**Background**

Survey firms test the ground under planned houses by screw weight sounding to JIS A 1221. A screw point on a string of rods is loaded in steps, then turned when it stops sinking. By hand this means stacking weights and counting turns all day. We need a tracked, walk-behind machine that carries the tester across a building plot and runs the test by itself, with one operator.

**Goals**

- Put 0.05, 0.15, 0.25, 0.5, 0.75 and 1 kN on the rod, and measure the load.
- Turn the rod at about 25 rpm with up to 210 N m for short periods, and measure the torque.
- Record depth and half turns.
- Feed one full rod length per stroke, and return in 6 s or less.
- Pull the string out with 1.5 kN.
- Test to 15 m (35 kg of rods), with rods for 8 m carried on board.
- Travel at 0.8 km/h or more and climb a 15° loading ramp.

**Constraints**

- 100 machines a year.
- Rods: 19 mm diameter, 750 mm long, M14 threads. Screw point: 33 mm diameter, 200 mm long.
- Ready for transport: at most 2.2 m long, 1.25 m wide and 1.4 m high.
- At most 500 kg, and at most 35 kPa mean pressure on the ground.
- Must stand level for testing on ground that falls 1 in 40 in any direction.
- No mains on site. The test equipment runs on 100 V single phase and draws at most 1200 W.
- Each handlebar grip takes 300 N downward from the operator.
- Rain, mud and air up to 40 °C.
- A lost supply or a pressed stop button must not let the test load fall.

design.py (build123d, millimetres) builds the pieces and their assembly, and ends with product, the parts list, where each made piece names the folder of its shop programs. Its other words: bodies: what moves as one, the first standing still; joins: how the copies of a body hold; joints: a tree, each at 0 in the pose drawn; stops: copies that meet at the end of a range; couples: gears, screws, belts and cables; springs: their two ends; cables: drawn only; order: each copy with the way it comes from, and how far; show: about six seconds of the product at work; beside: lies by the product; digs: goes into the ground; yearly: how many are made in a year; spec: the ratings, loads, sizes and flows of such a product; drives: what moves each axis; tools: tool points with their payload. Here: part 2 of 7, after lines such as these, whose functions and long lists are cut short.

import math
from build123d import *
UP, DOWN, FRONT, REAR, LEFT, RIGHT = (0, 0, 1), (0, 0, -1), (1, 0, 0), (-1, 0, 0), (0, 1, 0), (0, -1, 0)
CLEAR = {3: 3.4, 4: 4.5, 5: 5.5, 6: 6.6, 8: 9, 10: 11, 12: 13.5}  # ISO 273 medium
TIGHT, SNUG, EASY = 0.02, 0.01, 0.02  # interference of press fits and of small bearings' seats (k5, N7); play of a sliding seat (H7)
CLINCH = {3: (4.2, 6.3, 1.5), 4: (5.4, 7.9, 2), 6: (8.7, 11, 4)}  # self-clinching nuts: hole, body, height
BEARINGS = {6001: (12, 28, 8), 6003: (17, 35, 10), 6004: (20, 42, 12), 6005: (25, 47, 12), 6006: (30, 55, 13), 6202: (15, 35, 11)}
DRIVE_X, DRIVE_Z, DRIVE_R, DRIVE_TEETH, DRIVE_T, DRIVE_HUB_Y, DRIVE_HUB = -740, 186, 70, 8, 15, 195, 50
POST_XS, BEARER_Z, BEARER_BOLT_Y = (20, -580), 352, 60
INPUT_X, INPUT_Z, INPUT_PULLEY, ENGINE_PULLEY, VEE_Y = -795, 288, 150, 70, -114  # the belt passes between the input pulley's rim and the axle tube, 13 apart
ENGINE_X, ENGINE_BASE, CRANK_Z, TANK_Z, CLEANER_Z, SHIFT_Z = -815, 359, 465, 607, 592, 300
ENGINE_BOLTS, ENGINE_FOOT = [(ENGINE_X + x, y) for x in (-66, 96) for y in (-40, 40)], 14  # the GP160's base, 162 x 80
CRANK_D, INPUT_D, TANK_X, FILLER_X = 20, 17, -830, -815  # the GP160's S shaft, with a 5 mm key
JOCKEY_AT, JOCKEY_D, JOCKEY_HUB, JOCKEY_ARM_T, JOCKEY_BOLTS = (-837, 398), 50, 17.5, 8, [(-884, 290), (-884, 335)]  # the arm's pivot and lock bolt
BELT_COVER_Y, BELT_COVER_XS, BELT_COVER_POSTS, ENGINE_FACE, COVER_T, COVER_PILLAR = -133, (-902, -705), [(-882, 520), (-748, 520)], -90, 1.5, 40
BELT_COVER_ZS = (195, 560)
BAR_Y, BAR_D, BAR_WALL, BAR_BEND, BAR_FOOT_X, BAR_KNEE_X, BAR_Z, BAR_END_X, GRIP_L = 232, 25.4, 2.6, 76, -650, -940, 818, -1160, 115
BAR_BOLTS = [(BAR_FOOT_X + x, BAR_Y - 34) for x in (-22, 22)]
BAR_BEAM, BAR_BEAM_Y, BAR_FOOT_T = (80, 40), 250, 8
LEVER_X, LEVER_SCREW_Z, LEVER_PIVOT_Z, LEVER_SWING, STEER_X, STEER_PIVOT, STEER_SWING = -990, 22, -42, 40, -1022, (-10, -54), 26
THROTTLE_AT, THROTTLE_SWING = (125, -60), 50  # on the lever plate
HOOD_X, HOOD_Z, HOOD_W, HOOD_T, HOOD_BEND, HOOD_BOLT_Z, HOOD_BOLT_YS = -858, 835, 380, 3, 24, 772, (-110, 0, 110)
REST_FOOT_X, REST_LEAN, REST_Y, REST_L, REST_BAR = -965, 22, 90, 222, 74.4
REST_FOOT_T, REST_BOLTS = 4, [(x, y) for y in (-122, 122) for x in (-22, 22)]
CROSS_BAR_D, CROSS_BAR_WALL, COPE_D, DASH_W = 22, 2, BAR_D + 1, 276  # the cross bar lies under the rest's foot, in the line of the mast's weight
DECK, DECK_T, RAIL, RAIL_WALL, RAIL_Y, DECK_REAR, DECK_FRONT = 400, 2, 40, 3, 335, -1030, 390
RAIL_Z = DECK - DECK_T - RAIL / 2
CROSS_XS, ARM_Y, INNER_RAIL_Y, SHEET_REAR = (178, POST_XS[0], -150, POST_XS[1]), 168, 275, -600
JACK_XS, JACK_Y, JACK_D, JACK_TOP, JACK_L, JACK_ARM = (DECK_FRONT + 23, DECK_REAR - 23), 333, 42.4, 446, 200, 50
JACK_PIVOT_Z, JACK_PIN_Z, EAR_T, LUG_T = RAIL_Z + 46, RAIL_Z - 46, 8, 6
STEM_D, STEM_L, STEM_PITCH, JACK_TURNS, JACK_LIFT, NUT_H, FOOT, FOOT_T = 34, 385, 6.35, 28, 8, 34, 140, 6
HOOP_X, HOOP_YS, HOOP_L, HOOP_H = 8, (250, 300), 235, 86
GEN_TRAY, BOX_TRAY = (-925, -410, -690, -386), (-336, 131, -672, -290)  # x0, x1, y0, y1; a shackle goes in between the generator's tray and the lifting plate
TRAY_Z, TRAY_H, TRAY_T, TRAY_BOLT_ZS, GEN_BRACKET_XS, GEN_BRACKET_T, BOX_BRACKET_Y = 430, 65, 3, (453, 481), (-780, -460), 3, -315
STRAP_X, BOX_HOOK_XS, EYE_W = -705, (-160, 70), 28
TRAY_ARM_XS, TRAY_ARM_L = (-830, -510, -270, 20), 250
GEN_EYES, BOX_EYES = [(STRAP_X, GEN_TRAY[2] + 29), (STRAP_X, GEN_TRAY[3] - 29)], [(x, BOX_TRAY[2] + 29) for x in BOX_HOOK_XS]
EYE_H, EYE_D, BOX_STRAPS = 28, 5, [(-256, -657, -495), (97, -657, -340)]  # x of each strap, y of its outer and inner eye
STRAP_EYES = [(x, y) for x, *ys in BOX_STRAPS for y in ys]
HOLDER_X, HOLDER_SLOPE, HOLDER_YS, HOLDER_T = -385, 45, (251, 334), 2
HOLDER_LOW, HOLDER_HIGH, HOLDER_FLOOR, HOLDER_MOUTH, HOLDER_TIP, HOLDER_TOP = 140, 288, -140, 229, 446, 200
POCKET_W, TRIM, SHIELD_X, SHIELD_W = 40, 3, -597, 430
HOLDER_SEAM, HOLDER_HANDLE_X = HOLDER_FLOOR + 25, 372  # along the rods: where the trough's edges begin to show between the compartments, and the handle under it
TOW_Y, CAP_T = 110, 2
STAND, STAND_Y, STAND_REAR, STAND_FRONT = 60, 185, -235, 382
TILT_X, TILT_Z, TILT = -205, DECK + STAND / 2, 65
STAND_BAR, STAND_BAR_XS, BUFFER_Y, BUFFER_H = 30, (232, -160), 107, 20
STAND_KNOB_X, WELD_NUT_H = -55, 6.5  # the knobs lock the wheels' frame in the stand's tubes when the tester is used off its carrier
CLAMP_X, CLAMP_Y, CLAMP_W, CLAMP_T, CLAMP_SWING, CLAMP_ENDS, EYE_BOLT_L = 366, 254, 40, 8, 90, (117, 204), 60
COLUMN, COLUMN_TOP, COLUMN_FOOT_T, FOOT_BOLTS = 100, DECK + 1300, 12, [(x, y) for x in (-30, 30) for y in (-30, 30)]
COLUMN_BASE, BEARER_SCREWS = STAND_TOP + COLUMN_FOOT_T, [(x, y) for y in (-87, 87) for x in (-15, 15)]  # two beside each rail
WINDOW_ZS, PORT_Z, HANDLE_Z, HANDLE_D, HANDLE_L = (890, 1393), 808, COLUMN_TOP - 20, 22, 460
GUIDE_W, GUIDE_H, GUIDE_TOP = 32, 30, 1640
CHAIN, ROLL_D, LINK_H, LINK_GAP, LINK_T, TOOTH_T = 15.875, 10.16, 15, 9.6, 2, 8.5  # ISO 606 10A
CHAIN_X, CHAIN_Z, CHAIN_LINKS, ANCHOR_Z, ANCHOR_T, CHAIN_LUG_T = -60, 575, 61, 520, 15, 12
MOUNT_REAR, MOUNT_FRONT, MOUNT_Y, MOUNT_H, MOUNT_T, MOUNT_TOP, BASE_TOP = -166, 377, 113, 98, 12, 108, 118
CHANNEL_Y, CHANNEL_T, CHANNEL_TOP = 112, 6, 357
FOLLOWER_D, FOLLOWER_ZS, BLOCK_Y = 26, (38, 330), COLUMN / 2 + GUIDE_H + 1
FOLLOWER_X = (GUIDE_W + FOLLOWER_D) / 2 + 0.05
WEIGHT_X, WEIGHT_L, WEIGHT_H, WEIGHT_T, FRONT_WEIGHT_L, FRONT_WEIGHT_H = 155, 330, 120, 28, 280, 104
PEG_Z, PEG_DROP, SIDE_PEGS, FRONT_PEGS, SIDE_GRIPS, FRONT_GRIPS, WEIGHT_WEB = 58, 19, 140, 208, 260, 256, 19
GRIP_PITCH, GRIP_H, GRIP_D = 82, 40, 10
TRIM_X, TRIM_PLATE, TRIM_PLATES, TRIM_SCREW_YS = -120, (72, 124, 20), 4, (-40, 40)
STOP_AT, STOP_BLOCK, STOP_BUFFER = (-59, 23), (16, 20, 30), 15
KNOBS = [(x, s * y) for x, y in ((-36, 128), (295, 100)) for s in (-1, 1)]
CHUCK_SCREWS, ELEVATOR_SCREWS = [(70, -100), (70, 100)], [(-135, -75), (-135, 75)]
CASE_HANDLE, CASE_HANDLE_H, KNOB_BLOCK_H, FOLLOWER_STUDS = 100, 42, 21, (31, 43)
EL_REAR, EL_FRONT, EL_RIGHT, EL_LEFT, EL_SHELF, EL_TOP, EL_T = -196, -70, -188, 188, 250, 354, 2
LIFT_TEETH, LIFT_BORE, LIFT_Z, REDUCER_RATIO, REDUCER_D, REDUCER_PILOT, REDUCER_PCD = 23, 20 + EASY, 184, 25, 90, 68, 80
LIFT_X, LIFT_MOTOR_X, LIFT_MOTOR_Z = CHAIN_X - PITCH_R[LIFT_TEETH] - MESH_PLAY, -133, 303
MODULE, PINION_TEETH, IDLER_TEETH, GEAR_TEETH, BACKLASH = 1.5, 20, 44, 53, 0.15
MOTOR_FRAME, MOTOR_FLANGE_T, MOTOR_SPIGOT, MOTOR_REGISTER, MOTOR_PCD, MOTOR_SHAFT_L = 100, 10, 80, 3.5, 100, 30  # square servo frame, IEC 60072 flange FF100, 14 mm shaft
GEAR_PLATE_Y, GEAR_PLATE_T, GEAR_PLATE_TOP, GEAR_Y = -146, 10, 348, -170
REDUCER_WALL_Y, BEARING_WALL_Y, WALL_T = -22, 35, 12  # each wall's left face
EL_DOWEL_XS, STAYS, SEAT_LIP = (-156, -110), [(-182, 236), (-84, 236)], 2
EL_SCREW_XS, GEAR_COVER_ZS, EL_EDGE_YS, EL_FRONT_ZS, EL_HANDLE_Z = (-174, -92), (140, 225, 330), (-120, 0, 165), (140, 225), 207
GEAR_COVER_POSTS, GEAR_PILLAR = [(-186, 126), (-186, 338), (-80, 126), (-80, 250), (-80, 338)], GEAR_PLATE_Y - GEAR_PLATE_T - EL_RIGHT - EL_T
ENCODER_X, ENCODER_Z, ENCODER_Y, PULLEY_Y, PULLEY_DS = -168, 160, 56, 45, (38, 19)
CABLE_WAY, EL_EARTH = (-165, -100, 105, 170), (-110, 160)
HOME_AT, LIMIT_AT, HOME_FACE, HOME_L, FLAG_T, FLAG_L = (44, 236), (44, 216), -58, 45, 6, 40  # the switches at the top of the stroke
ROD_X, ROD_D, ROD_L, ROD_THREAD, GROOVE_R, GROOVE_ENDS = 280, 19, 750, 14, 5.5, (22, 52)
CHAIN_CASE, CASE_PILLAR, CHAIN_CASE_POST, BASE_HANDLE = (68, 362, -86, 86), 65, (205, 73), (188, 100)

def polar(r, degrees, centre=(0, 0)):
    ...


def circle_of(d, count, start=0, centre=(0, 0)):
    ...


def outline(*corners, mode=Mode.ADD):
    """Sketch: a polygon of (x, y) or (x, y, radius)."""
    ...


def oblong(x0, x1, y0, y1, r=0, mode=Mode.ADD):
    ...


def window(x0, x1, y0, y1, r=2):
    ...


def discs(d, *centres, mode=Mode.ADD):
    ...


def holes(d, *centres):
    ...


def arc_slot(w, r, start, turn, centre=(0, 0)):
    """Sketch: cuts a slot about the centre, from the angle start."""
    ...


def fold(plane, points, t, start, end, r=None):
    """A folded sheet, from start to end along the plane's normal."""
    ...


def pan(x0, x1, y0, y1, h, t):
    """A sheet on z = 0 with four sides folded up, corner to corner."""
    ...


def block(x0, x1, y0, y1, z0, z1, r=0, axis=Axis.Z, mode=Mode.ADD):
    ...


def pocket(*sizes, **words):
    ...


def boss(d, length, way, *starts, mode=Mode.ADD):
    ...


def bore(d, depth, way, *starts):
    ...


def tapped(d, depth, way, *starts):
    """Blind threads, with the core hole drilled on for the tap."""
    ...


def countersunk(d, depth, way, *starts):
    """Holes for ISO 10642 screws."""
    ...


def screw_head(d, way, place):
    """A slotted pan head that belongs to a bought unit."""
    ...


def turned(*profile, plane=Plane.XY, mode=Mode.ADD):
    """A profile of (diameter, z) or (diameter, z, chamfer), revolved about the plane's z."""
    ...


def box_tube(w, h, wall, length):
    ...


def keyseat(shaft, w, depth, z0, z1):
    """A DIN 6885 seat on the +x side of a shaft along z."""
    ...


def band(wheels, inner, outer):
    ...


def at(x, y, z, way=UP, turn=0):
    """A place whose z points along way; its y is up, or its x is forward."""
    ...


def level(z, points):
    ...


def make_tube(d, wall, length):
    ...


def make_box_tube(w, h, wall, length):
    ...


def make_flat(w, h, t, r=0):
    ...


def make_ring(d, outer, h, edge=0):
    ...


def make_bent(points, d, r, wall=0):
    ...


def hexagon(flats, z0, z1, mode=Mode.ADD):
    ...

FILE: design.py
def make_engine():
    with BuildPart() as p:  # about the crankshaft
        base = ENGINE_BASE - CRANK_Z
        block(-80, 110, -55, 55, base, base + ENGINE_FOOT, r=10)
        block(-52, 82, ENGINE_FACE, 70, base + 8, 0, r=12, axis=Axis.Y)
        block(-85, 85, ENGINE_FACE, 70, base + 55, 90, r=35, axis=Axis.Y)
        turned((0, 70), (240, 70), (236, 108), (200, 120), (0, 120), plane=Plane((0, 0, 22), FRONT, LEFT))
        with Locations(Rot(0, -25, 0)):
            for k in range(7):
                block(88 + 10 * k, 92 + 10 * k, -60, 55, -52, 52, r=12, axis=Axis.X)
            block(60, 180, -45, 40, -38, 38, r=14, axis=Axis.X)
        block(-60, 60, -60, 60, 85, TANK_Z - CRANK_Z)
        block(105, 145, -20, 20, 60, CLEANER_Z - CRANK_Z)
        bore(20.1, 110, LEFT, (0, ENGINE_FACE, 0))
        bore(60, 30.4, LEFT, (0, -30.2, 0))
        bore(CLEAR[8], ENGINE_FOOT, UP, *[(x - ENGINE_X, y, base) for x, y in ENGINE_BOLTS])
        boss(16, 20, LEFT, *[(x - ENGINE_X, ENGINE_FACE, z - CRANK_Z) for x, z in BELT_COVER_POSTS])
        bore(6, 10, LEFT, *[(x - ENGINE_X, ENGINE_FACE, z - CRANK_Z) for x, z in BELT_COVER_POSTS])
    return p.part


def make_crankshaft():
    with BuildPart() as p:
        turned((0, -19), (20, -19), (20, 0), (59.6, 0), (59.6, 30), (CRANK_D, 30), (CRANK_D, 10 - VEE_Y, 0.5), (0, 10 - VEE_Y))
        keyseat(CRANK_D, 5, 3, -8 - VEE_Y, 8 - VEE_Y)
    return p.part


def make_recoil_starter():
    with BuildPart() as p:
        turned((0, 0), (180, 0), (170, 26), (140, 34), (0, 34))
        with PolarLocations(66, 24):
            pocket(-16, 16, -3.5, 3.5, 18, 36)
        boss(18, 70, FRONT, (-35, -96, 14))
    return p.part


def make_fuel_tank():
    with BuildPart() as p:
        with BuildSketch():
            RectangleRounded(170, 270, 35)
        extrude(amount=98)
        fillet(p.edges().group_by(Axis.Z)[-1] + p.edges().group_by(Axis.Z)[0], 22)
        block(-90, 90, -140, 140, 42, 47, r=40)
        boss(64, 18, UP, (FILLER_X - TANK_X, 0, 98))
    return p.part


def make_air_cleaner():
    with BuildPart() as p:
        block(-50, 50, -130, 130, 0, 62, r=16)
        fillet(p.edges().group_by(Axis.Z)[-1], 10)
    return p.part


VEE_WHEELS = [(INPUT_X, INPUT_Z, INPUT_PULLEY / 2 - 5), (ENGINE_X, CRANK_Z, ENGINE_PULLEY / 2 - 5), (*JOCKEY_AT, -JOCKEY_D / 2 - 8.02)]


def make_vee_belt():
    with BuildPart() as p:  # A-28: 711 inside, 32 more than it needs to go on with the jockey swung back
        with BuildSketch():
            band(VEE_WHEELS, 0.02, 8)
        extrude(amount=6.5, both=True)
    return p.part


def make_jockey_arm():
    with BuildPart() as p:  # about its pivot; it is swung until the belt is tight, and clamped through the slot
        pivot, lock = JOCKEY_BOLTS
        x, z = JOCKEY_AT[0] - pivot[0], JOCKEY_AT[1] - pivot[1]
        with BuildSketch():
            outline((-14, -14, 12), (12, -14, 12), (34, 34, 10), (34, 62, 10), (x + 22, z, 12), (x - 4, z + 20, 12), (-14, 62, 20))
            holes(CLEAR[8], (0, 0))
            arc_slot(CLEAR[8], math.dist(pivot, lock), 95, -33)
            holes(8, (x, z))
        extrude(amount=JOCKEY_ARM_T)
    return p.part


def make_jockey_hub():
    with BuildPart() as p:
        turned((8.2, 0), (16, 0), (16, 4), (30, 4), (30, JOCKEY_HUB), (8.2, JOCKEY_HUB))
    return p.part


def make_jockey_wheel():
    return make_ring(30.2, JOCKEY_D, 14, 0.4)


def make_belt_cover():
    with BuildPart() as p:  # x and y as the machine's x and -z; open below and in front, so that it slides off rearward inside the track
        (x0, x1), (low, high), depth, bend = BELT_COVER_XS, BELT_COVER_ZS, 34, 2 * COVER_T
        fold(Plane.XZ, [(x0, depth), (x0, 0), (x1, 0)], COVER_T, low, high - bend)
        fold(Plane.YZ, [(-high, depth), (-high, 0), (-low, 0)], COVER_T, x0 + bend, x1)
        pocket(DRIVE_X - 28, x1 + 20, -DRIVE_Z - 28, -DRIVE_Z + 20, 0, COVER_T, r=10)  # round the gearbox's axle tube
        bore(CLEAR[6], 2, UP, *[(x, -z, 0) for x, z in BELT_COVER_POSTS])
    return p.part


def make_belt_shield():
    with BuildPart() as p:  # shuts the belt cover toward the engine and the front
        x0, x1 = BELT_COVER_XS
        fold(Plane.XZ, [(x0, 0), (x1, 0), (x1, COVER_PILLAR + 1)], COVER_T, 3 - BELT_COVER_ZS[1], -ENGINE_BASE - 3)
        bore(26, COVER_T, UP, (ENGINE_X, CRANK_Z, 0))
        bore(CLEAR[6], COVER_T, UP, *level(0, BELT_COVER_POSTS))
    return p.part


def make_mudguard():
    with BuildPart() as p:
        fold(Plane.XZ, [(-275, -48), (-205, -3), (36, -3)], 3, -50, 50)
        bore(CLEAR[10], 3, DOWN, *[(x - BAR_FOOT_X, 0, 0) for x, _ in BAR_BOLTS])
    return p.part


BAR_FOOT_Z = ENGINE_BASE + BAR_BEAM[1] + BAR_FOOT_T
BAR_PATH = [(0, 0, 0), (0, 0, 530 - BAR_FOOT_Z), (BAR_KNEE_X - BAR_FOOT_X, 0, BAR_Z - BAR_FOOT_Z), (BAR_END_X - BAR_FOOT_X, 0, BAR_Z - BAR_FOOT_Z)]


def make_handlebar():
    return make_bent(BAR_PATH, BAR_D, BAR_BEND, BAR_WALL)


def make_handlebar_foot():
    with BuildPart() as p:
        with BuildSketch():
            oblong(-36, 36, -48, 18, 6)
            holes(CLEAR[10], *[(x - BAR_FOOT_X, y - BAR_Y) for x, y in BAR_BOLTS])
        extrude(amount=BAR_FOOT_T)
    return p.part


def make_cross_bar():
    with BuildPart() as p:  # its ends are coped to the handlebars, and welded all round
        add(make_tube(CROSS_BAR_D, CROSS_BAR_WALL, 2 * BAR_Y - 20).moved(Pos(0, 0, 10 - BAR_Y)))
        bore(COPE_D, 2 * CROSS_BAR_D, FRONT, *[(-CROSS_BAR_D, 0, s * BAR_Y) for s in (-1, 1)])
    return p.part


def make_dash():
    with BuildPart() as p:  # about the hood's top front corner; it lines the hood, and is welded along the cross bar
        fold(Plane.XZ, [(-HOOD_T, -80), (-HOOD_T, -HOOD_T), (-142, -HOOD_T)], HOOD_T, -DASH_W / 2, DASH_W / 2, r=HOOD_BEND)
        bore(CLINCH[6][0], HOOD_T, REAR, *[(-HOOD_T, y, HOOD_BOLT_Z - HOOD_Z) for y in HOOD_BOLT_YS])
        bore(CLINCH[6][0], HOOD_T, DOWN, *[(REST_FOOT_X - HOOD_X + x, y, -HOOD_T) for x, y in REST_BOLTS])
    return p.part


BAR_SLOPE = math.degrees(math.atan2(BAR_PATH[2][2] - BAR_PATH[1][2], -BAR_PATH[2][0]))
COPE_SLOPE = math.degrees(math.asin((REST_FOOT_X - BAR_KNEE_X) / BAR_BEND + math.tan(math.radians(BAR_SLOPE / 2))))  # the handlebars' slope at the cross bar


def make_lever_plate():
    with BuildPart() as p:  # x runs down the handlebar from its knee
        edge = -BAR_D / 2
        with BuildSketch():
            outline((60, edge), (215, edge), (165, -105, 14), (95, -95, 14))
            holes(CLEAR[8], THROTTLE_AT)
        extrude(amount=1.5, both=True)
    return p.part


def make_throttle_base():
    with BuildPart() as p:  # its peg ends the lever's travel: at one end it earths the ignition
        turned((0, -14), (8, -14), (8, 0), (44, 0), (44, 6), (10, 6), (10, 10.2), (16, 10.2), (16, 12), (0, 12))
        boss(4, 4, UP, (0, 14, 6))
    return p.part


def make_throttle_lever():
    with BuildPart() as p:
        with BuildSketch(Plane.XY.offset(6.1)):
            Circle(21)
            oblong(-7, 7, -85, 0, 6)
            holes(10.1, (0, 0))
            arc_slot(4.1, 14, 90, -THROTTLE_SWING)
        extrude(amount=4)
    return p.part


def make_grip():
    with BuildPart() as p:
        turned((BAR_D - 0.4, 0), (38, 0), (38, 5), (32, 8), (34, 60), (33, GRIP_L, 3), (0, GRIP_L), (0, GRIP_L - 6), (BAR_D - 0.4, GRIP_L - 6))
    return p.part


def bar_collar(w):
    """A slit collar on the handlebar, which lies along x; its screw goes in from +y."""
    boss(36, w, FRONT, (-w / 2, 0, 0))
    block(-7, 7, -8, 8, 10, LEVER_SCREW_Z + 6)
    pocket(-w / 2, w / 2, -1, 1, 0, LEVER_SCREW_Z + 6)
    bore(5, 8, LEFT, (0, -8, LEVER_SCREW_Z))
    bore(CLEAR[5], 8, LEFT, (0, 0, LEVER_SCREW_Z))
    bore(BAR_D, 60, FRONT, (-30, 0, 0))


def make_clutch_bracket():
    with BuildPart() as p:  # about the handlebar
        with BuildSketch(Plane.XZ):
            outline((12, -10), (26, -52, 6), (-20, -66, 8), (-22, -44, 10), (-12, -10))
        extrude(amount=7, both=True)
        bar_collar(24)
        pocket(-30, 12, -4, 4, -70, -44)
        pocket(-30, -4, -4, 4, -70, -30)
        boss(5, 8, LEFT, (STEER_PIVOT[0], -4, STEER_PIVOT[1]))
    return p.part


def make_clutch_lever():
    with BuildPart() as p:  # about the handlebar; its cable draws it back against the bracket
        with BuildSketch(Plane.XZ):
            outline((6, -44), (6, -60, 4), (-24, -64, 8), (-80, -60, 60), (-150, -98, 3), (-152, -90, 3), (-84, -48, 70), (-20, -48, 10), (-2, -44))
            holes(5.1, STEER_PIVOT)
        extrude(amount=3.8, both=True)
    return p.part


def make_lever_clamp():
    with BuildPart() as p:  # about the left handlebar; its peg ends the drive lever's swing
        block(-9, 9, -15.8, -9, LEVER_PIVOT_Z - 20, -8)
        bar_collar(18)
        boss(8, 8.2, RIGHT, (0, -15.8, LEVER_PIVOT_Z))
        boss(5, 8.2, RIGHT, (0, -15.8, LEVER_PIVOT_Z - 14))
    return p.part


def make_drive_lever():
    with BuildPart() as p:  # about the left handlebar; drawn back, it lets in the main clutch
        across = 2 * BAR_Y
        boss(16, across - 32, RIGHT, (0, -16, -105))
        for y, low in ((16, -125), (across - 24, -115)):
            with BuildSketch(Plane.XZ.offset(y)):
                discs(44, (0, LEVER_PIVOT_Z))
                oblong(-9, 9, low, LEVER_PIVOT_Z)
                holes(8.1, (0, LEVER_PIVOT_Z))
                arc_slot(5.1, 14, -90, LEVER_SWING, (0, LEVER_PIVOT_Z))
            extrude(amount=8)
        boss(8, 25, DOWN, (0, -20, -125))
    return p.part


def make_drive_lever_knob():
    with BuildPart() as p:
        turned((8 - TIGHT, 0), (20, 0), (22, 55, 4), (0, 55), (0, 26), (8 - TIGHT, 26))
    return p.part


def make_hood():
    with BuildPart() as p:  # about its top front corner
        fold(Plane.XZ, [(0, -85), (0, 0), (-150, 0)], HOOD_T, -HOOD_W / 2, HOOD_W / 2, r=HOOD_BEND)
        bore(CLEAR[6], HOOD_T, REAR, *[(0, y, HOOD_BOLT_Z - HOOD_Z) for y in HOOD_BOLT_YS])
        bore(CLEAR[6], HOOD_T, DOWN, *[(REST_FOOT_X - HOOD_X + x, y, 0) for x, y in REST_BOLTS])
    return p.part


def make_rest_foot():
    with BuildPart() as p:
        with BuildSketch():
            RectangleRounded(*[2 * v + 24 for v in REST_BOLTS[-1]], 5)
            holes(CLEAR[6], *REST_BOLTS)
        extrude(amount=REST_FOOT_T)
    return p.part


def make_rest_post():
    with BuildPart() as p:  # along y from the middle of its slanted foot
        slant, foot = 16 * math.tan(math.radians(REST_LEAN)), REST_FOOT_T / math.cos(math.radians(REST_LEAN))
        with BuildSketch():
            outline((-16, foot - slant), (16, foot + slant), (16, REST_L), (-16, REST_L))
            holes(CLEAR[8], (0, REST_BAR))
        extrude(amount=12)
        tapped(6, 14, RIGHT, (0, REST_L, 6))
    return p.part


def make_rest_bar():
    with BuildPart() as p:
        boss(26, 2 * REST_Y, UP, (0, 0, 0))
        tapped(8, 16, UP, (0, 0, 0))
        tapped(8, 16, DOWN, (0, 0, 2 * REST_Y))
    return p.part


def make_rest_pad():
    return make_ring(25.6, 70, 34, 3)


def make_rest_latch():
    with BuildPart() as p:  # it turns on the right post, and a wing screw clamps it on the left one
        half = REST_Y + 6
        fold(Plane.YZ, [(-half - 18, 0), (half + 55, 0), (half + 55, 32)], 4, -15, 15, r=5)
        bore(CLEAR[6], 4, UP, (0, -half, 0))
        pocket(-25, 3.1, half - 3.6, half + 3.6, -1, 5, r=3)
    return p.part


WIRE_GUARD_PATH = [(0, -180, 0), (40, -180, 0), (255, -180, -72), (255, 180, -72), (40, 180, 0), (0, 180, 0)]


def make_wire_guard():
    return make_bent(WIRE_GUARD_PATH, 8, 16)


def make_guard_wire():
    return make_tube(8, 0, 352)


# ---------------------------------------------------------------- deck, jacks and trays
def make_side_rail():
    return make_box_tube(RAIL, RAIL, RAIL_WALL, DECK_FRONT - DECK_REAR - 2 * CAP_T)  # its rear end carries half the machine when two jacks take the load: 190 MPa in S355


def make_inner_rail():
    return make_box_tube(RAIL, RAIL, 2, CROSS_XS[3] - RAIL / 2 - DECK_REAR - 30)


def make_cross_tube():
    with BuildPart() as p:
        half = RAIL_Y - RAIL / 2
        box_tube(RAIL, RAIL, 2, 2 * half)
        bore(16.2, RAIL, LEFT, *[(0, -RAIL / 2, half + y) for y in (-BEARER_BOLT_Y, BEARER_BOLT_Y)])
    return p.part


def make_deck_sleeve():
    return make_tube(16, 2.5, RAIL)  # takes the deck bolt's clamping force through the cross tube


def make_front_arm():
    return make_box_tube(RAIL, RAIL, 2, DECK_FRONT - RAIL - CROSS_XS[0] - RAIL / 2)


def make_front_tie():
    with BuildPart() as p:
        box_tube(RAIL, RAIL, 2, RAIL_Y - ARM_Y)
        bore(16.2, RAIL, LEFT, (CLAMP_X - DECK_FRONT + RAIL / 2, -RAIL / 2, CLAMP_Y - ARM_Y + RAIL / 2))  # for the sleeve of the clamp's pivot
    return p.part


def make_tie_cap():
    return make_flat(RAIL - 1, RAIL - 1, CAP_T, 4)


def make_deck_sheet():
    with BuildPart() as p:
        edge, notch = RAIL_Y - RAIL / 2 + 2 * RAIL_WALL + 1, ARM_Y - RAIL / 2 + 3
        with BuildSketch():
            half = [(SHEET_REAR, RAIL_Y + 10, 3), (195, RAIL_Y + 10, 3), (195, edge, 3), (DECK_FRONT - 3, edge, 3), (DECK_FRONT - 3, notch, 3), (CROSS_XS[0] + RAIL / 2 - 3, notch, 3)]
            outline(*half, *[(x, -y, r) for x, y, r in half[::-1]])
            for y in (-STAND_Y, STAND_Y):
                window(TILT_X - 46, TILT_X + 33, y - STAND / 2 - 0.5, y + STAND / 2 + 0.5)  # the stand's heel dips in here
                window(TILT_X - 28, TILT_X + 77, *sorted(y + math.copysign(STAND / 2 + out, y) for out in (-1, 7.5)), 1)  # the tilt lug goes through to the cross tube
            holes(CLEAR[10], *[(x, y) for x in POST_XS for y in (-BEARER_BOLT_Y, BEARER_BOLT_Y)], (CLAMP_X, -CLAMP_Y), (CLAMP_X, CLAMP_Y))
        extrude(amount=DECK_T)
    return p.part


def make_jack_lug():
    with BuildPart() as p:  # about its hole
        root = RAIL_Z + RAIL / 2 - JACK_PIVOT_Z
        with BuildSketch():
            outline((-20, root), (20, root), (20, 20, 20), (-20, 20, 20))
            holes(12.3, (0, 0))
        extrude(amount=LUG_T)
    return p.part


def make_lifting_plate():
    with BuildPart() as p:
        with BuildSketch():
            outline((-50, 0), (50, 0), (50, 138, 50), (-50, 138, 50))
            holes(40, (0, 88))
        extrude(amount=6)
    return p.part


RING_Z = JACK_PIVOT_Z + JACK_ARM


def make_stem_ring():
    with BuildPart() as p:
        boss(JACK_D, 36, UP, (0, 0, 0))
        bore(JACK_D - 6.4, 36, UP, (0, 0, 0))
        bore(CLEAR[10], 5, RIGHT, (0, JACK_D / 2, 18))  # the wing screw clamps the folded jack's stem through here
    return p.part


def make_ring_post():
    return make_flat(32, RING_Z - JACK_D / 2 - RAIL_Z - RAIL / 2, 8)


def make_ring_boss():
    with BuildPart() as p:  # M10
        turned((10, 0), (18, 0, 0.5), (18, 12, 0.5), (10, 12))
    return p.part


LOOP_PATH = [(-30, 0, 0), (-30, 0, -52), (30, 0, -52), (30, 0, 0)]
HOOK_PATH = [(0, -EYE_W / 2, TRAY_T), (0, -EYE_W / 2, -EYE_H), (0, EYE_W / 2, -EYE_H), (0, EYE_W / 2, TRAY_T)]  # plug-welded in the trays
HOOP_PATH = [(-HOOP_L / 2, 0, 0), (-HOOP_L / 2, 0, HOOP_H), (HOOP_L / 2, 0, HOOP_H), (HOOP_L / 2, 0, 0)]


def make_lashing_loop():
    return make_bent(LOOP_PATH, 8, 22)


def make_strap_eye():
    return make_bent(HOOK_PATH, EYE_D, 8)


def make_rack_hoop():
    return make_bent(HOOP_PATH, 8, 18)


def make_tilt_lug():
    with BuildPart() as p:  # about the pivot; it is welded to the top and the rear face of a cross tube
        face, top = CROSS_XS[2] - RAIL / 2 - TILT_X, RAIL_Z + RAIL / 2 - TILT_Z
        with BuildSketch():
            outline((-26, top, 6), (face - 24, top - 34, 6), (face, top - 34), (face, top), (face + RAIL, top), (face + RAIL, -8, 6), (20, 24, 20), (-26, 24, 20))
            holes(12.3, (0, 0))
        extrude(amount=6)
    return p.part


def make_clamp():
    with BuildPart() as p:  # about its upright pivot; the stand lies toward -y, and the slot swings in under the eye bolt's collar
        reach = CLAMP_Y - STAND_Y
        fold(Plane.YZ, [(-reach - 20, STAND), (-31, STAND), (-31, 0), (18, 0)], CLAMP_T, -CLAMP_W / 2, CLAMP_W / 2)
        bore(10.3, CLAMP_T, UP, (0, 0, 0))
        with BuildSketch(Plane.XY.offset(STAND)):
            SlotArc(Edge.make_three_point_arc(*[polar(reach, a) for a in (-90.3, -103, -116)]), CLEAR[8])
        extrude(amount=CLAMP_T, mode=Mode.SUBTRACT)
    return p.part


def make_eye_bolt():
    with BuildPart() as p:  # JIS B 1168 M8; it squeezes the clamp against the stand tube
        turned((0, -EYE_BOLT_L), (8, -EYE_BOLT_L, 0.8), (8, 0), (16, 0), (14, 5), (0, 5))
        with Locations(at(0, 0, 17, RIGHT)):
            Torus(13.2, 3.2)
    return p.part


def make_jack_tube():
    return make_tube(JACK_D, 3.2, JACK_L)


def make_jack_ear():
    with BuildPart() as p:  # about its hole
        root = JACK_ARM - JACK_D / 2
        with BuildSketch():
            outline((root, -19), (root, 19), (-19, 19, 19), (-19, -19, 19))
            holes(12.3, (0, 0))
        extrude(amount=EAR_T)
    return p.part


def make_jack_pin():
    with BuildPart() as p:  # the two locking balls behind the fork aren't drawn
        turned((0, -34), (12, -34, 2), (12, 0), (18, 0), (18, 14, 1), (0, 14))
    return p.part


def make_jack_base():
    with BuildPart() as p:  # scaffold jack base, 34 mm, 4 threads an inch
        block(-FOOT / 2, FOOT / 2, -FOOT / 2, FOOT / 2, 0, FOOT_T, r=16)
        bore(12, FOOT_T, UP, *level(0, circle_of(135, 4, 45)))
        crests = [30 + k * STEM_PITCH for k in range(int((STEM_L - 34) / STEM_PITCH))]
        thread = [q for z in crests for q in ((STEM_D, z), (STEM_D, z + 2), (STEM_D - 3.6, z + 4.2))]
        turned((26, FOOT_T), (46, FOOT_T), (STEM_D, FOOT_T + 7), *thread, (STEM_D - 2, STEM_L), (26, STEM_L))
    return p.part


def make_jack_nut():
    with BuildPart() as p:
        turned((0, 0), (40, 0), (46, 10), (46, NUT_H - 5), (50, NUT_H - 4), (50, NUT_H), (0, NUT_H))
        boss(14, 170, FRONT, (-85, 0, 20))
        bore(STEM_D, NUT_H, UP, (0, 0, 0))
    return p.part

def make_generator_tray():
    with BuildPart() as p:
        x0, x1, y0, y1 = GEN_TRAY
        pan(0, x1 - x0, 0, y1 - y0, TRAY_H, TRAY_T)
        bore(5.1, TRAY_T, UP, *[(x - x0, y - y0 + s * EYE_W / 2, 0) for x, y in GEN_EYES for s in (-1, 1)])
        bore(CLEAR[8], TRAY_T, RIGHT, *[(x - x0, y1 - y0, z - TRAY_Z) for x in GEN_BRACKET_XS for z in TRAY_BOLT_ZS])
    return p.part


def make_generator_bracket():
    with BuildPart() as p:  # a channel: its web lies on the tray's wall, and its flanges are welded to the rail
        reach = -GEN_TRAY[3] - RAIL_Y - RAIL / 2
        fold(Plane.XY, [(-30, reach), (-30, 0), (30, 0), (30, reach)], GEN_BRACKET_T, RAIL_Z - RAIL / 2 + 2 * RAIL_WALL - TRAY_Z, TRAY_H)
        bore(CLEAR[8], GEN_BRACKET_T, LEFT, *[(0, 0, z - TRAY_Z) for z in TRAY_BOLT_ZS])
    return p.part


def make_tray_arm():
    with BuildPart() as p:  # from the side rail's face, under a tray
        with BuildSketch():
            outline((0, 0), (0, RAIL_Z - RAIL / 2 + 2 * RAIL_WALL - TRAY_Z), (TRAY_ARM_L, -12, 6), (TRAY_ARM_L, 0))
        extrude(amount=6)
    return p.part


def make_box_tray():
    with BuildPart() as p:
        x0, x1, y0, y1 = BOX_TRAY
        pan(0, x1 - x0, 0, y1 - y0, TRAY_H, TRAY_T)
        bore(5.1, TRAY_T, UP, *[(x - x0, y - y0 + s * EYE_W / 2, 0) for x, y in BOX_EYES for s in (-1, 1)])
        bore(5.1, TRAY_T, UP, *[(x - x0 + s * EYE_W / 2, y - y0, 0) for x, y in STRAP_EYES for s in (-1, 1)])
        for a, b in ((32, 102), (186, 425)):
            pocket(a, b, -1, TRAY_T + 1, 27, TRAY_H + 20, r=8, axis=Axis.Y)
        for x in (0, x1 - x0 - TRAY_T):
            bore(CLEAR[8], TRAY_T, FRONT, *[(x, BOX_BRACKET_Y - y0, z - TRAY_Z) for z in TRAY_BOLT_ZS])
    return p.part


def make_box_bracket():
    with BuildPart() as p:
        with BuildSketch():
            outline((-26, 0), (45, 0), (45, TRAY_Z + TRAY_H - DECK, 8), (-18, TRAY_Z + TRAY_H - DECK, 8))
            holes(CLEAR[8], *[(0, z - DECK) for z in TRAY_BOLT_ZS])
        extrude(amount=6)
    return p.part


def make_holder_side():
    with BuildPart() as p:  # x along the rods; the trough's edge lies in the slit, and is welded from outside
        upper = HOLDER_LOW + HOLDER_T
        with BuildSketch():
            outline((0, 0), (HOLDER_MOUTH, 0), (HOLDER_MOUTH, HOLDER_LOW - 0.4), (HOLDER_SEAM - 1, HOLDER_LOW - 0.4, 1), (HOLDER_SEAM - 1, upper, 1), (HOLDER_TIP - 4, upper),
                    (HOLDER_TOP, HOLDER_HIGH), (HOLDER_FLOOR, HOLDER_HIGH), (HOLDER_FLOOR, HOLDER_LOW))
        extrude(amount=HOLDER_T)
    return p.part


HOLDER_W = HOLDER_YS[1] - HOLDER_YS[0]


def make_holder_trough():
    with BuildPart() as p:
        fold(Plane.XY, [(HOLDER_FLOOR, HOLDER_HIGH - HOLDER_T), (HOLDER_FLOOR, HOLDER_LOW), (HOLDER_TIP - 4, HOLDER_LOW)], HOLDER_T, 0, HOLDER_W)
        block(HOLDER_SEAM, HOLDER_TIP - 4, HOLDER_LOW, HOLDER_LOW + HOLDER_T, -HOLDER_T, HOLDER_W + HOLDER_T)
    return p.part


def make_holder_back():
    return make_flat(HOLDER_TOP - HOLDER_FLOOR, HOLDER_W, HOLDER_T)


def make_holder_front():
    return make_flat(HOLDER_MOUTH - 4, HOLDER_W, HOLDER_T)


POCKET = [(10, 0), (103, 93), (-58, 254), (-134, 178), (-134, 0)]  # from the holder's back


def make_pocket_side():
    with BuildPart() as p:
        with BuildSketch():
            outline(POCKET[0], (*POCKET[1], 10), (*POCKET[2], 14), *POCKET[3:])
        extrude(amount=HOLDER_T)
    return p.part


def make_pocket_floor():
    with BuildPart() as p:
        fold(Plane.XY, [(POCKET[3][0] + 55, POCKET[3][1] + 55), *POCKET[3:]], HOLDER_T, 0, POCKET_W)
    return p.part


def make_edge_trim(length):
    with BuildPart() as p:  # the edge lies along x on y = 0
        block(0, length, -12, 4, -TRIM - HOLDER_T / 2, TRIM + HOLDER_T / 2, r=3, axis=Axis.X)
        pocket(0, length, -12, 0, -HOLDER_T / 2, HOLDER_T / 2)
    return p.part


def make_mouth_trim():
    with BuildPart() as p:  # bent round three edges of the short compartment's mouth, which lie on x = 0
        inner, outer, top = HOLDER_W / 2, HOLDER_W / 2 + HOLDER_T, HOLDER_LOW - 6
        block(-12, 4, -TRIM, top, -outer - TRIM, outer + TRIM, r=3, axis=Axis.X)
        pocket(-12, 4, HOLDER_T + TRIM, top, TRIM - inner, inner - TRIM)
        pocket(-12, 0, 0, HOLDER_T, -outer, outer)
        for z in (-outer, inner):
            pocket(-12, 0, 0, top, z, z + HOLDER_T)
    return p.part


def make_engine_shield():
    with BuildPart() as p:
        fold(Plane.XZ, [(0, 0), (0, 262), (-165, 322)], 1.5, -SHIELD_W / 2, SHIELD_W / 2, r=3)
    return p.part


# ---------------------------------------------------------------- stand and column
def make_tilt_bush():
    return make_ring(12.3, 17.9, STAND, 0.3)


def make_stand_tube():
    with BuildPart() as p:
        box_tube(STAND, STAND, 3, STAND_FRONT - STAND_REAR)
        bore(18, STAND, FRONT, (-STAND / 2, 0, TILT_X - STAND_REAR))
        bore(CLEAR[10], 3, RIGHT, *[(0, STAND / 2, x - STAND_REAR) for x in (CLAMP_X, CLAMP_X - 66, STAND_KNOB_X)])
    return p.part


STAND_GAP = 2 * STAND_Y - STAND


def make_stand_bearer():
    with BuildPart() as p:  # its top lies on z = 0
        fold(Plane.XZ, [(84, -44), (84, 0), (-84, 0), (-84, -44)], 6, -STAND_GAP / 2, STAND_GAP / 2, r=8)
        bore(CLEAR[10], 6, DOWN, *level(0, FOOT_BOLTS))
        bore(6, 6, DOWN, (0, -BUFFER_Y, 0), (0, BUFFER_Y, 0), *level(0, BEARER_SCREWS))
    return p.part


def make_stand_bar():
    return make_box_tube(STAND_BAR, STAND_BAR, 2, STAND_GAP)


def make_rod_guide():
    with BuildPart() as p:  # about the rod
        back = STAND_BAR_XS[0] - ROD_X - 10
        with BuildSketch():
            outline((back, -48, 4), (12, -48, 8), (32, -22, 4), (14, -11, 4), (-11, -11, 10.9), (-11, 11, 10.9), (14, 11, 4), (32, 22, 4), (12, 48, 8), (back, 48, 4))
        extrude(amount=6)
    return p.part


def make_buffer():
    with BuildPart() as p:
        turned((0, -6), (6, -6), (6, 0), (30, 0), (28, BUFFER_H, 2), (0, BUFFER_H))
    return p.part


def make_column():
    with BuildPart() as p:
        half = COLUMN / 2
        box_tube(COLUMN, COLUMN, 4, COLUMN_TOP - 4 - COLUMN_BASE)
        for z in WINDOW_ZS:
            pocket(half - 5, half, -40, 40, z - COLUMN_BASE - 25, z - COLUMN_BASE + 25, r=12, axis=Axis.X)
        bore(25, 4, REAR, (half, 0, PORT_Z - COLUMN_BASE))
        bore(10.5, 4, REAR, *[(half, y, PORT_Z - COLUMN_BASE) for y in (-32, 32)])
        bore(HANDLE_D + 0.2, COLUMN, LEFT, (0, -half, HANDLE_Z - COLUMN_BASE))
    return p.part


def make_column_cap():
    return make_flat(COLUMN - 2, COLUMN - 2, 4, 7)


def make_column_foot():
    with BuildPart() as p:
        with BuildSketch():
            RectangleRounded(COLUMN + 4, COLUMN + 4, 6)
            holes(10, *FOOT_BOLTS)
        extrude(amount=COLUMN_FOOT_T)
    return p.part


def make_mast_handle():
    with BuildPart() as p:
        turned((0, 0), (HANDLE_D, 0, 1.5), (HANDLE_D, HANDLE_L, 1.5), (0, HANDLE_L))
    return p.part


def make_guide_rail():
    return make_flat(GUIDE_W, GUIDE_H, GUIDE_TOP - COLUMN_BASE)


def make_chain_anchor():
    with BuildPart() as p:  # about the chain
        face = -COLUMN / 2 - CHAIN_X
        with BuildSketch():
            outline((face, -22), (face, 22), (-13, 22, 3), (-13, 5.5), (5.5, 5.5, 5.4), (5.5, -5.5, 5.4), (-13, -5.5), (-13, -22, 3))
        extrude(amount=ANCHOR_T)
    return p.part


def make_chain_lug():
    with BuildPart() as p:  # about the chain's top pin, on which the carriage hangs
        face, r = -COLUMN / 2 - CHAIN_X, LINK_H / 2
        with BuildSketch():
            outline((face, -r), (face, 26), (-r, 16, 6), (-r, -r, 6))
            holes(5.2, (0, 0))
        extrude(amount=CHAIN_LUG_T)
    return p.part


def make_chain_backing():
    return make_flat(4, 8, (CHAIN_LINKS - 2) * CHAIN)


def make_home_flag():
    return make_flat(FLAG_T, 16, FLAG_L)


def make_top_stop():
    return make_flat(*STOP_BLOCK)


def make_top_buffer():
    with BuildPart() as p:
        turned((0, -10), (4, -10), (4, 0), (STOP_BUFFER, 0), (STOP_BUFFER, STOP_BUFFER, 1), (0, STOP_BUFFER))
    return p.part


def make_lift_chain():
    with BuildPart() as p:  # y runs up the chain; an M10 tension bolt below, a connecting link on top
        pins = [(0, k * CHAIN) for k in range(CHAIN_LINKS + 1)]
        for first, z in ((1, LINK_GAP / 2), (0, LINK_GAP / 2 + LINK_T)):
            for height in (z, -z - LINK_T):
                with BuildSketch(Plane.XY.offset(height)):
                    with Locations(*[(0, (k + 0.5) * CHAIN) for k in range(first, CHAIN_LINKS, 2)]):
                        SlotCenterToCenter(CHAIN, LINK_H - 2 * (1 - first), 90)
                extrude(amount=LINK_T)
        boss(ROLL_D, LINK_GAP, UP, *level(-LINK_GAP / 2, pins[:-1]))
        boss(5.08, 20.3, UP, *level(-10.15, pins))
        block(-7, 7, -14, 7, -6.8, 6.8, r=3)
        boss(10, CHAIN_Z - ANCHOR_Z + 22, RIGHT, (0, 0, 0))
    return p.part


# ---------------------------------------------------------------- load mount and weights
SIDE_PEG_XS = (WEIGHT_X - SIDE_PEGS / 2, WEIGHT_X + SIDE_PEGS / 2)


def make_mount_side():
    with BuildPart() as p:
        with BuildSketch():
            oblong(MOUNT_REAR + 8, MOUNT_FRONT - MOUNT_T, 0, MOUNT_H)
            holes(25, (-FOLLOWER_X, FOLLOWER_ZS[0]), (FOLLOWER_X, FOLLOWER_ZS[0]))
            holes(8, *[(x, PEG_Z) for x in SIDE_PEG_XS])
            window(MOUNT_FRONT - MOUNT_T - 4, MOUNT_FRONT, PEG_Z - 6, PEG_Z + 6)  # room for the tip of the front weight's screw
        extrude(amount=MOUNT_T)
    return p.part


def make_mount_back():
    with BuildPart() as p:
        with BuildSketch():
            oblong(-MOUNT_Y, MOUNT_Y, 0, MOUNT_H)
            window(-62, 62, 22, 74, 10)
        extrude(amount=8)
    return p.part


def make_mount_front():
    with BuildPart() as p:
        with BuildSketch():
            oblong(-MOUNT_Y - 14, MOUNT_Y + 14, 0, MOUNT_H, 2)
            holes(8, (-FRONT_PEGS / 2, PEG_Z), (FRONT_PEGS / 2, PEG_Z))
        extrude(amount=MOUNT_T)
    return p.part


def make_mount_top():
    with BuildPart() as p:
        with BuildSketch():
            half = [(MOUNT_REAR, MOUNT_Y - 1, 2), (EL_FRONT, MOUNT_Y - 1, 4), (EL_FRONT, 144, 4), (-13, 144, 4), (-13, MOUNT_Y - 1, 2), (MOUNT_FRONT - 2, MOUNT_Y - 1, 2)]
            outline(*half, *[(x, -y, r) for x, y, r in half[::-1]])
            window(-80, 55, -BLOCK_Y - 1, BLOCK_Y + 1, 4)
            window(CHAIN_CASE[0] - 2, CHAIN_CASE[1] + 2, CHAIN_CASE[2] - 2, CHAIN_CASE[3] + 2, 4)
            holes(8, *KNOBS, *CHUCK_SCREWS, *[(TRIM_X, y) for y in TRIM_SCREW_YS])
            holes(CLEAR[8], *ELEVATOR_SCREWS)
        extrude(amount=MOUNT_TOP - MOUNT_H)
    return p.part


def make_trim_plate():
    with BuildPart() as p:  # test weight: the stack lifts the carriage's weight over 1 kN by the drag of reducer and guides
        with BuildSketch():
            RectangleRounded(*TRIM_PLATE[:2], 6)
            holes(CLEAR[10], *[(0, y) for y in TRIM_SCREW_YS])
        extrude(amount=TRIM_PLATE[2])
    return p.part


def make_guide_channel():
    with BuildPart() as p:  # the web's outside lies on y = 0
        fold(Plane.XY, [(50, -46), (50, 0), (-50, 0), (-50, -46)], CHANNEL_T, 0, CHANNEL_TOP - MOUNT_TOP, r=8)
        bore(10.5, CHANNEL_T, RIGHT, *[(x, 0, FOLLOWER_ZS[1] - MOUNT_TOP) for x in (-FOLLOWER_X, FOLLOWER_X)])
    return p.part


def make_guide_cap():
    with BuildPart() as p:
        with BuildSketch():
            oblong(-90, 62, -CHANNEL_Y - 2, CHANNEL_Y + 2, 4)
            outline((-77, -54, 3), (-20, -54, 3), (-20, -84, 3), (20, -84, 3), (20, -54, 3), (54, -54, 3), (54, 54, 3), (20, 54, 3), (20, 84, 3), (-20, 84, 3), (-20, 54, 3), (-77, 54, 3), mode=Mode.SUBTRACT)
        extrude(amount=6)
    return p.part


def make_follower_block(t):
    with BuildPart() as p:
        with BuildSketch():
            Rectangle(84, 36)
        extrude(amount=t)
        chamfer(p.edges().filter_by(Axis.Y).group_by(Axis.Z)[-1], 5)
        bore(10.1, t, UP, (-FOLLOWER_X, 0, 0), (FOLLOWER_X, 0, 0))
        bore(16, 6, UP, (0, 0, 0))
    return p.part


def make_lower_block():
    return make_follower_block(MOUNT_Y - MOUNT_T - BLOCK_Y)


def make_upper_block():
    return make_follower_block(CHANNEL_Y - CHANNEL_T - BLOCK_Y)


def make_slide_pad():
    with BuildPart() as p:
        turned((0, -0.5), (16.1, -0.5, 0.3), (16.1, 6, 0.5), (0, 6))
    return p.part


def make_cam_follower(stud):
    with BuildPart() as p:  # its stud is 0.3 off centre, to set the play on the rail; stud and roller are drawn as one, on one axis
        turned((0, -13), (FOLLOWER_D, -13, 0.6), (FOLLOWER_D, -1, 0.6), (20, -1), (20, 0), (10, 0), (10, stud), (0, stud))
        hexagon(5, -13, -9, Mode.SUBTRACT)
        hexagon(5, stud - 5, stud, Mode.SUBTRACT)  # by this socket it is set and held from outside
    return p.part


def make_weight(length, height, pegs):
    with BuildPart() as p:  # its back lies on z = 0, its underside on y = 0; it hangs on two shoulder screws with 1 mm of play, and lifts off by the keyholes
        with BuildSketch():
            oblong(-length / 2, length / 2, 0, height, 4)
            for x in (-pegs / 2, pegs / 2):
                with Locations((x, PEG_Z - 0.5 - PEG_DROP / 2)):
                    SlotCenterToCenter(PEG_DROP, 11, 90, mode=Mode.SUBTRACT)
                holes(18, (x, PEG_Z - PEG_DROP))
        extrude(amount=WEIGHT_T)
        with BuildSketch(Plane.XY.offset(WEIGHT_WEB)):
            with Locations(*[(x, PEG_Z - PEG_DROP / 2) for x in (-pegs / 2, pegs / 2)]):
                SlotCenterToCenter(PEG_DROP, 24, 90)
        extrude(amount=WEIGHT_T, mode=Mode.SUBTRACT)
    return p.part


def make_side_weight():
    return make_weight(WEIGHT_L, WEIGHT_H, SIDE_PEGS)


def make_front_weight():
    return make_weight(FRONT_WEIGHT_L, FRONT_WEIGHT_H, FRONT_PEGS)


GRIP_PATH = [(0, -GRIP_PITCH / 2, 0), (0, -GRIP_PITCH / 2, GRIP_H), (0, GRIP_PITCH / 2, GRIP_H), (0, GRIP_PITCH / 2, 0)]


def make_weight_handle():
    return make_bent(GRIP_PATH, GRIP_D, 18)


def make_knob_block():
    with BuildPart() as p:
        with BuildSketch():
            RectangleRounded(42, 25, 2)
            holes(CLEAR[8], (0, 0))
        extrude(amount=KNOB_BLOCK_H)
    return p.part


def make_knob():
    with BuildPart() as p:
        turned((0, -40), (8, -40), (8, 0), (16, 0), (14, 14), (32, 15), (32, 22, 2), (0, 22))
    return p.part


# ---------------------------------------------------------------- elevator unit
EL_X0, EL_X1 = EL_REAR + EL_T, EL_FRONT - EL_T
EL_WALL_YS = (GEAR_PLATE_Y - GEAR_PLATE_T / 2, REDUCER_WALL_Y - WALL_T / 2, BEARING_WALL_Y - WALL_T / 2)
EL_EDGE_Z = (MOUNT_TOP + BASE_TOP) / 2
BRACKET_SCREWS = [(ENCODER_X + x, ENCODER_Y + 46) for x in (-12, 12)]
GEAR_AT, PINION_AT = (LIFT_X, LIFT_Z), (LIFT_MOTOR_X, LIFT_MOTOR_Z)


def idler_place():
    """Where the idler meshes with both gears, on the rear side."""
    a, b, c = MODULE * (GEAR_TEETH + IDLER_TEETH) / 2, MODULE * (PINION_TEETH + IDLER_TEETH) / 2, math.dist(GEAR_AT, PINION_AT)
    way = math.atan2(PINION_AT[1] - GEAR_AT[1], PINION_AT[0] - GEAR_AT[0]) + math.acos((a * a + c * c - b * b) / (2 * a * c))
    return polar(a, math.degrees(way), GEAR_AT)


def meshed(centre, teeth, turn, other, other_teeth):
    """The angle at which the other gear meshes with this one."""
    line = math.degrees(math.atan2(other[1] - centre[1], other[0] - centre[0]))
    return line + 180 + 180 / other_teeth + (line - turn) * teeth / other_teeth


IDLER_AT, PINION_Y = idler_place(), GEAR_PLATE_Y - MOTOR_SHAFT_L + 9
MOTOR_SCREWS, REDUCER_SCREWS = circle_of(MOTOR_PCD, 4, 45), circle_of(REDUCER_PCD, 4, 45)
EL_DOWELS, STOP_BUFFERS = [(x, y) for y in EL_WALL_YS for x in EL_DOWEL_XS], [(STOP_AT[0], s * STOP_AT[1]) for s in (-1, 1)]


def make_elevator_base():
    with BuildPart() as p:
        right, left, t = GEAR_PLATE_Y - GEAR_PLATE_T, EL_LEFT - EL_T, BASE_TOP - MOUNT_TOP
        tabs = [(EL_X1, -14, -142, -114), *[(EL_X1, x + 7, y - 9, y + 9) for x, y in STOP_BUFFERS], (EL_X1, -14, 114, 142)]
        with BuildSketch():
            outline((EL_X0, right), (EL_X1, right), *[q for x0, x1, y0, y1 in tabs for q in ((x0, y0), (x1, y0, 3), (x1, y1, 3), (x0, y1))], (EL_X1, left, 3), (EL_X0, left))
            holes(CLEAR[8], *KNOBS[:2])
            holes(4, *BRACKET_SCREWS, EL_EARTH, *STOP_BUFFERS, *EL_DOWELS)
            holes(8, *ELEVATOR_SCREWS)
        extrude(amount=t)
        countersunk(5, t, UP, *[(x, y, 0) for x in EL_SCREW_XS for y in EL_WALL_YS[1:]])
        bore(CLEAR[5], t, UP, *[(x, EL_WALL_YS[0], 0) for x in EL_SCREW_XS])
        tapped(4, 9, FRONT, *[(EL_X0, y, t / 2) for y in EL_EDGE_YS])
        tapped(4, 9, RIGHT, *[(x, left, t / 2) for x in EL_SCREW_XS])
    return p.part


def wall_foot(t):
    """Two screws hold a wall's milled foot on the base, and two dowels put its bore on the shaft line."""
    tapped(5, 13, LEFT, *[(x, BASE_TOP, t / 2) for x in EL_SCREW_XS])
    for d, depth in ((4, 9), (3.8, 10)):
        bore(d, depth, LEFT, *[(x, BASE_TOP, t / 2) for x in EL_DOWEL_XS])


def bored_seat(d, depth, centre, z=0, way=UP):
    """A bored seat or register with its lead-in, from the face at z."""
    turned((0, 0), (d + 1, 0), (d, 0.5), (d, depth), (0, depth), plane=Plane((*centre, z), FRONT, way), mode=Mode.SUBTRACT)


def make_gear_plate():
    with BuildPart() as p:  # its left face lies on z = 0
        with BuildSketch():
            oblong(EL_X0, EL_X1, BASE_TOP, GEAR_PLATE_TOP)
            holes(30, GEAR_AT)
            holes(36, PINION_AT)
            holes(8, IDLER_AT)
            holes(6, *circle_of(MOTOR_PCD, 4, 45, PINION_AT))
            holes(4, *GEAR_COVER_POSTS)
        extrude(amount=GEAR_PLATE_T)
        bored_seat(MOTOR_SPIGOT + EASY, MOTOR_REGISTER, PINION_AT)
        bored_seat(BEARINGS[6003][1] - TIGHT, GEAR_PLATE_T - SEAT_LIP, GEAR_AT)
        countersunk(5, GEAR_PLATE_T, DOWN, *level(GEAR_PLATE_T, STAYS))
        wall_foot(GEAR_PLATE_T)
        for x, way in ((EL_X0, FRONT), (EL_X1, REAR)):
            tapped(4, 9, way, *[(x, z, GEAR_PLATE_T / 2) for z in GEAR_COVER_ZS])
    return p.part


def elevator_wall():
    with BuildSketch() as sketch:
        oblong(EL_X0, EL_X1, BASE_TOP, EL_SHELF - EL_T - 3)
    extrude(sketch.sketch, WALL_T)
    wall_foot(WALL_T)
    tapped(4, 9, REAR, *[(EL_X1, z, WALL_T / 2) for z in EL_FRONT_ZS])


def make_reducer_wall():
    with BuildPart() as p:
        elevator_wall()
        bored_seat(REDUCER_PILOT + EASY, WALL_T, GEAR_AT, WALL_T, DOWN)
        bore(CLEAR[6], WALL_T, UP, *level(0, circle_of(REDUCER_PCD, 4, 45, GEAR_AT)))
        countersunk(5, WALL_T, UP, *level(0, STAYS))
    return p.part


def make_bearing_wall():
    with BuildPart() as p:
        elevator_wall()
        bore(36, WALL_T, UP, (*GEAR_AT, 0))
        bored_seat(BEARINGS[6004][1] - TIGHT, WALL_T - SEAT_LIP, GEAR_AT)
    return p.part


def make_wall_stay():
    with BuildPart() as p:  # ties the gear plate, which carries the motor, to the reducer wall
        length = REDUCER_WALL_Y - WALL_T - GEAR_PLATE_Y
        turned((0, 0), (12, 0, 0.5), (12, length, 0.5), (0, length))
        tapped(5, 13, UP, (0, 0, 0))
        tapped(5, 13, DOWN, (0, 0, length))
    return p.part


LIFT_MOTOR_L = 206


def make_lift_motor():
    with BuildPart() as p:  # z runs from its face to the left, y down
        half = MOTOR_FRAME / 2
        with BuildSketch():
            RectangleRounded(MOTOR_FRAME, MOTOR_FRAME, 34)
            with PolarLocations(52, 28):
                Rectangle(14, 4, mode=Mode.SUBTRACT)
        extrude(amount=LIFT_MOTOR_L)
        block(-half, half, -half, half, 0, 62, r=34)
        block(-half, half, -half, half, LIFT_MOTOR_L - 30, LIFT_MOTOR_L, r=34)
        with PolarLocations(MOTOR_PCD / 2, 4, 45):  # flutes for the screws and their key
            pocket(-6, 20, -6, 6, 0, LIFT_MOTOR_L, r=5.9)
        block(-half, half, -half, half, 0, MOTOR_FLANGE_T, r=10)
        boss(MOTOR_SPIGOT, MOTOR_REGISTER - 0.5, DOWN, (0, 0, 0))
        block(-94, -44, -42, 42, 105, 195, r=12, axis=Axis.X)  # terminal box, with its seal and lid
        block(-96, -94, -40.5, 40.5, 106.5, 193.5, r=10.5, axis=Axis.X)
        block(-105, -96, -42, 42, 105, 195, r=12, axis=Axis.X)
        for y, z in [(y, z) for y in (-32, 32) for z in (115, 185)]:
            screw_head(4, REAR, (-105, y, z))
        bore(14.1, LIFT_MOTOR_L + MOTOR_REGISTER, UP, (0, 0, -MOTOR_REGISTER))
        bore(56, 130.4, UP, (0, 0, 39.8))
        bore(CLEAR[6], MOTOR_FLANGE_T, UP, *level(0, MOTOR_SCREWS))
    return p.part


def make_lift_rotor():
    with BuildPart() as p:
        turned((0, -MOTOR_SHAFT_L), (14, -MOTOR_SHAFT_L, 0.5), (14, 40), (55.4, 40), (55.4, 170), (14, 170), (14, LIFT_MOTOR_L + 70), (0, LIFT_MOTOR_L + 70))
        keyseat(14, 5, 3, 2 - MOTOR_SHAFT_L, 18 - MOTOR_SHAFT_L)
    return p.part


def make_lift_brake():
    with BuildPart() as p:
        turned((14.2, 0), (87, 0), (87, 8), (80, 8), (80, 14), (87, 14), (87, 42, 2), (14.2, 42))
    return p.part


def make_motor_encoder():
    return make_ring(14.2, 50, 30, 1)
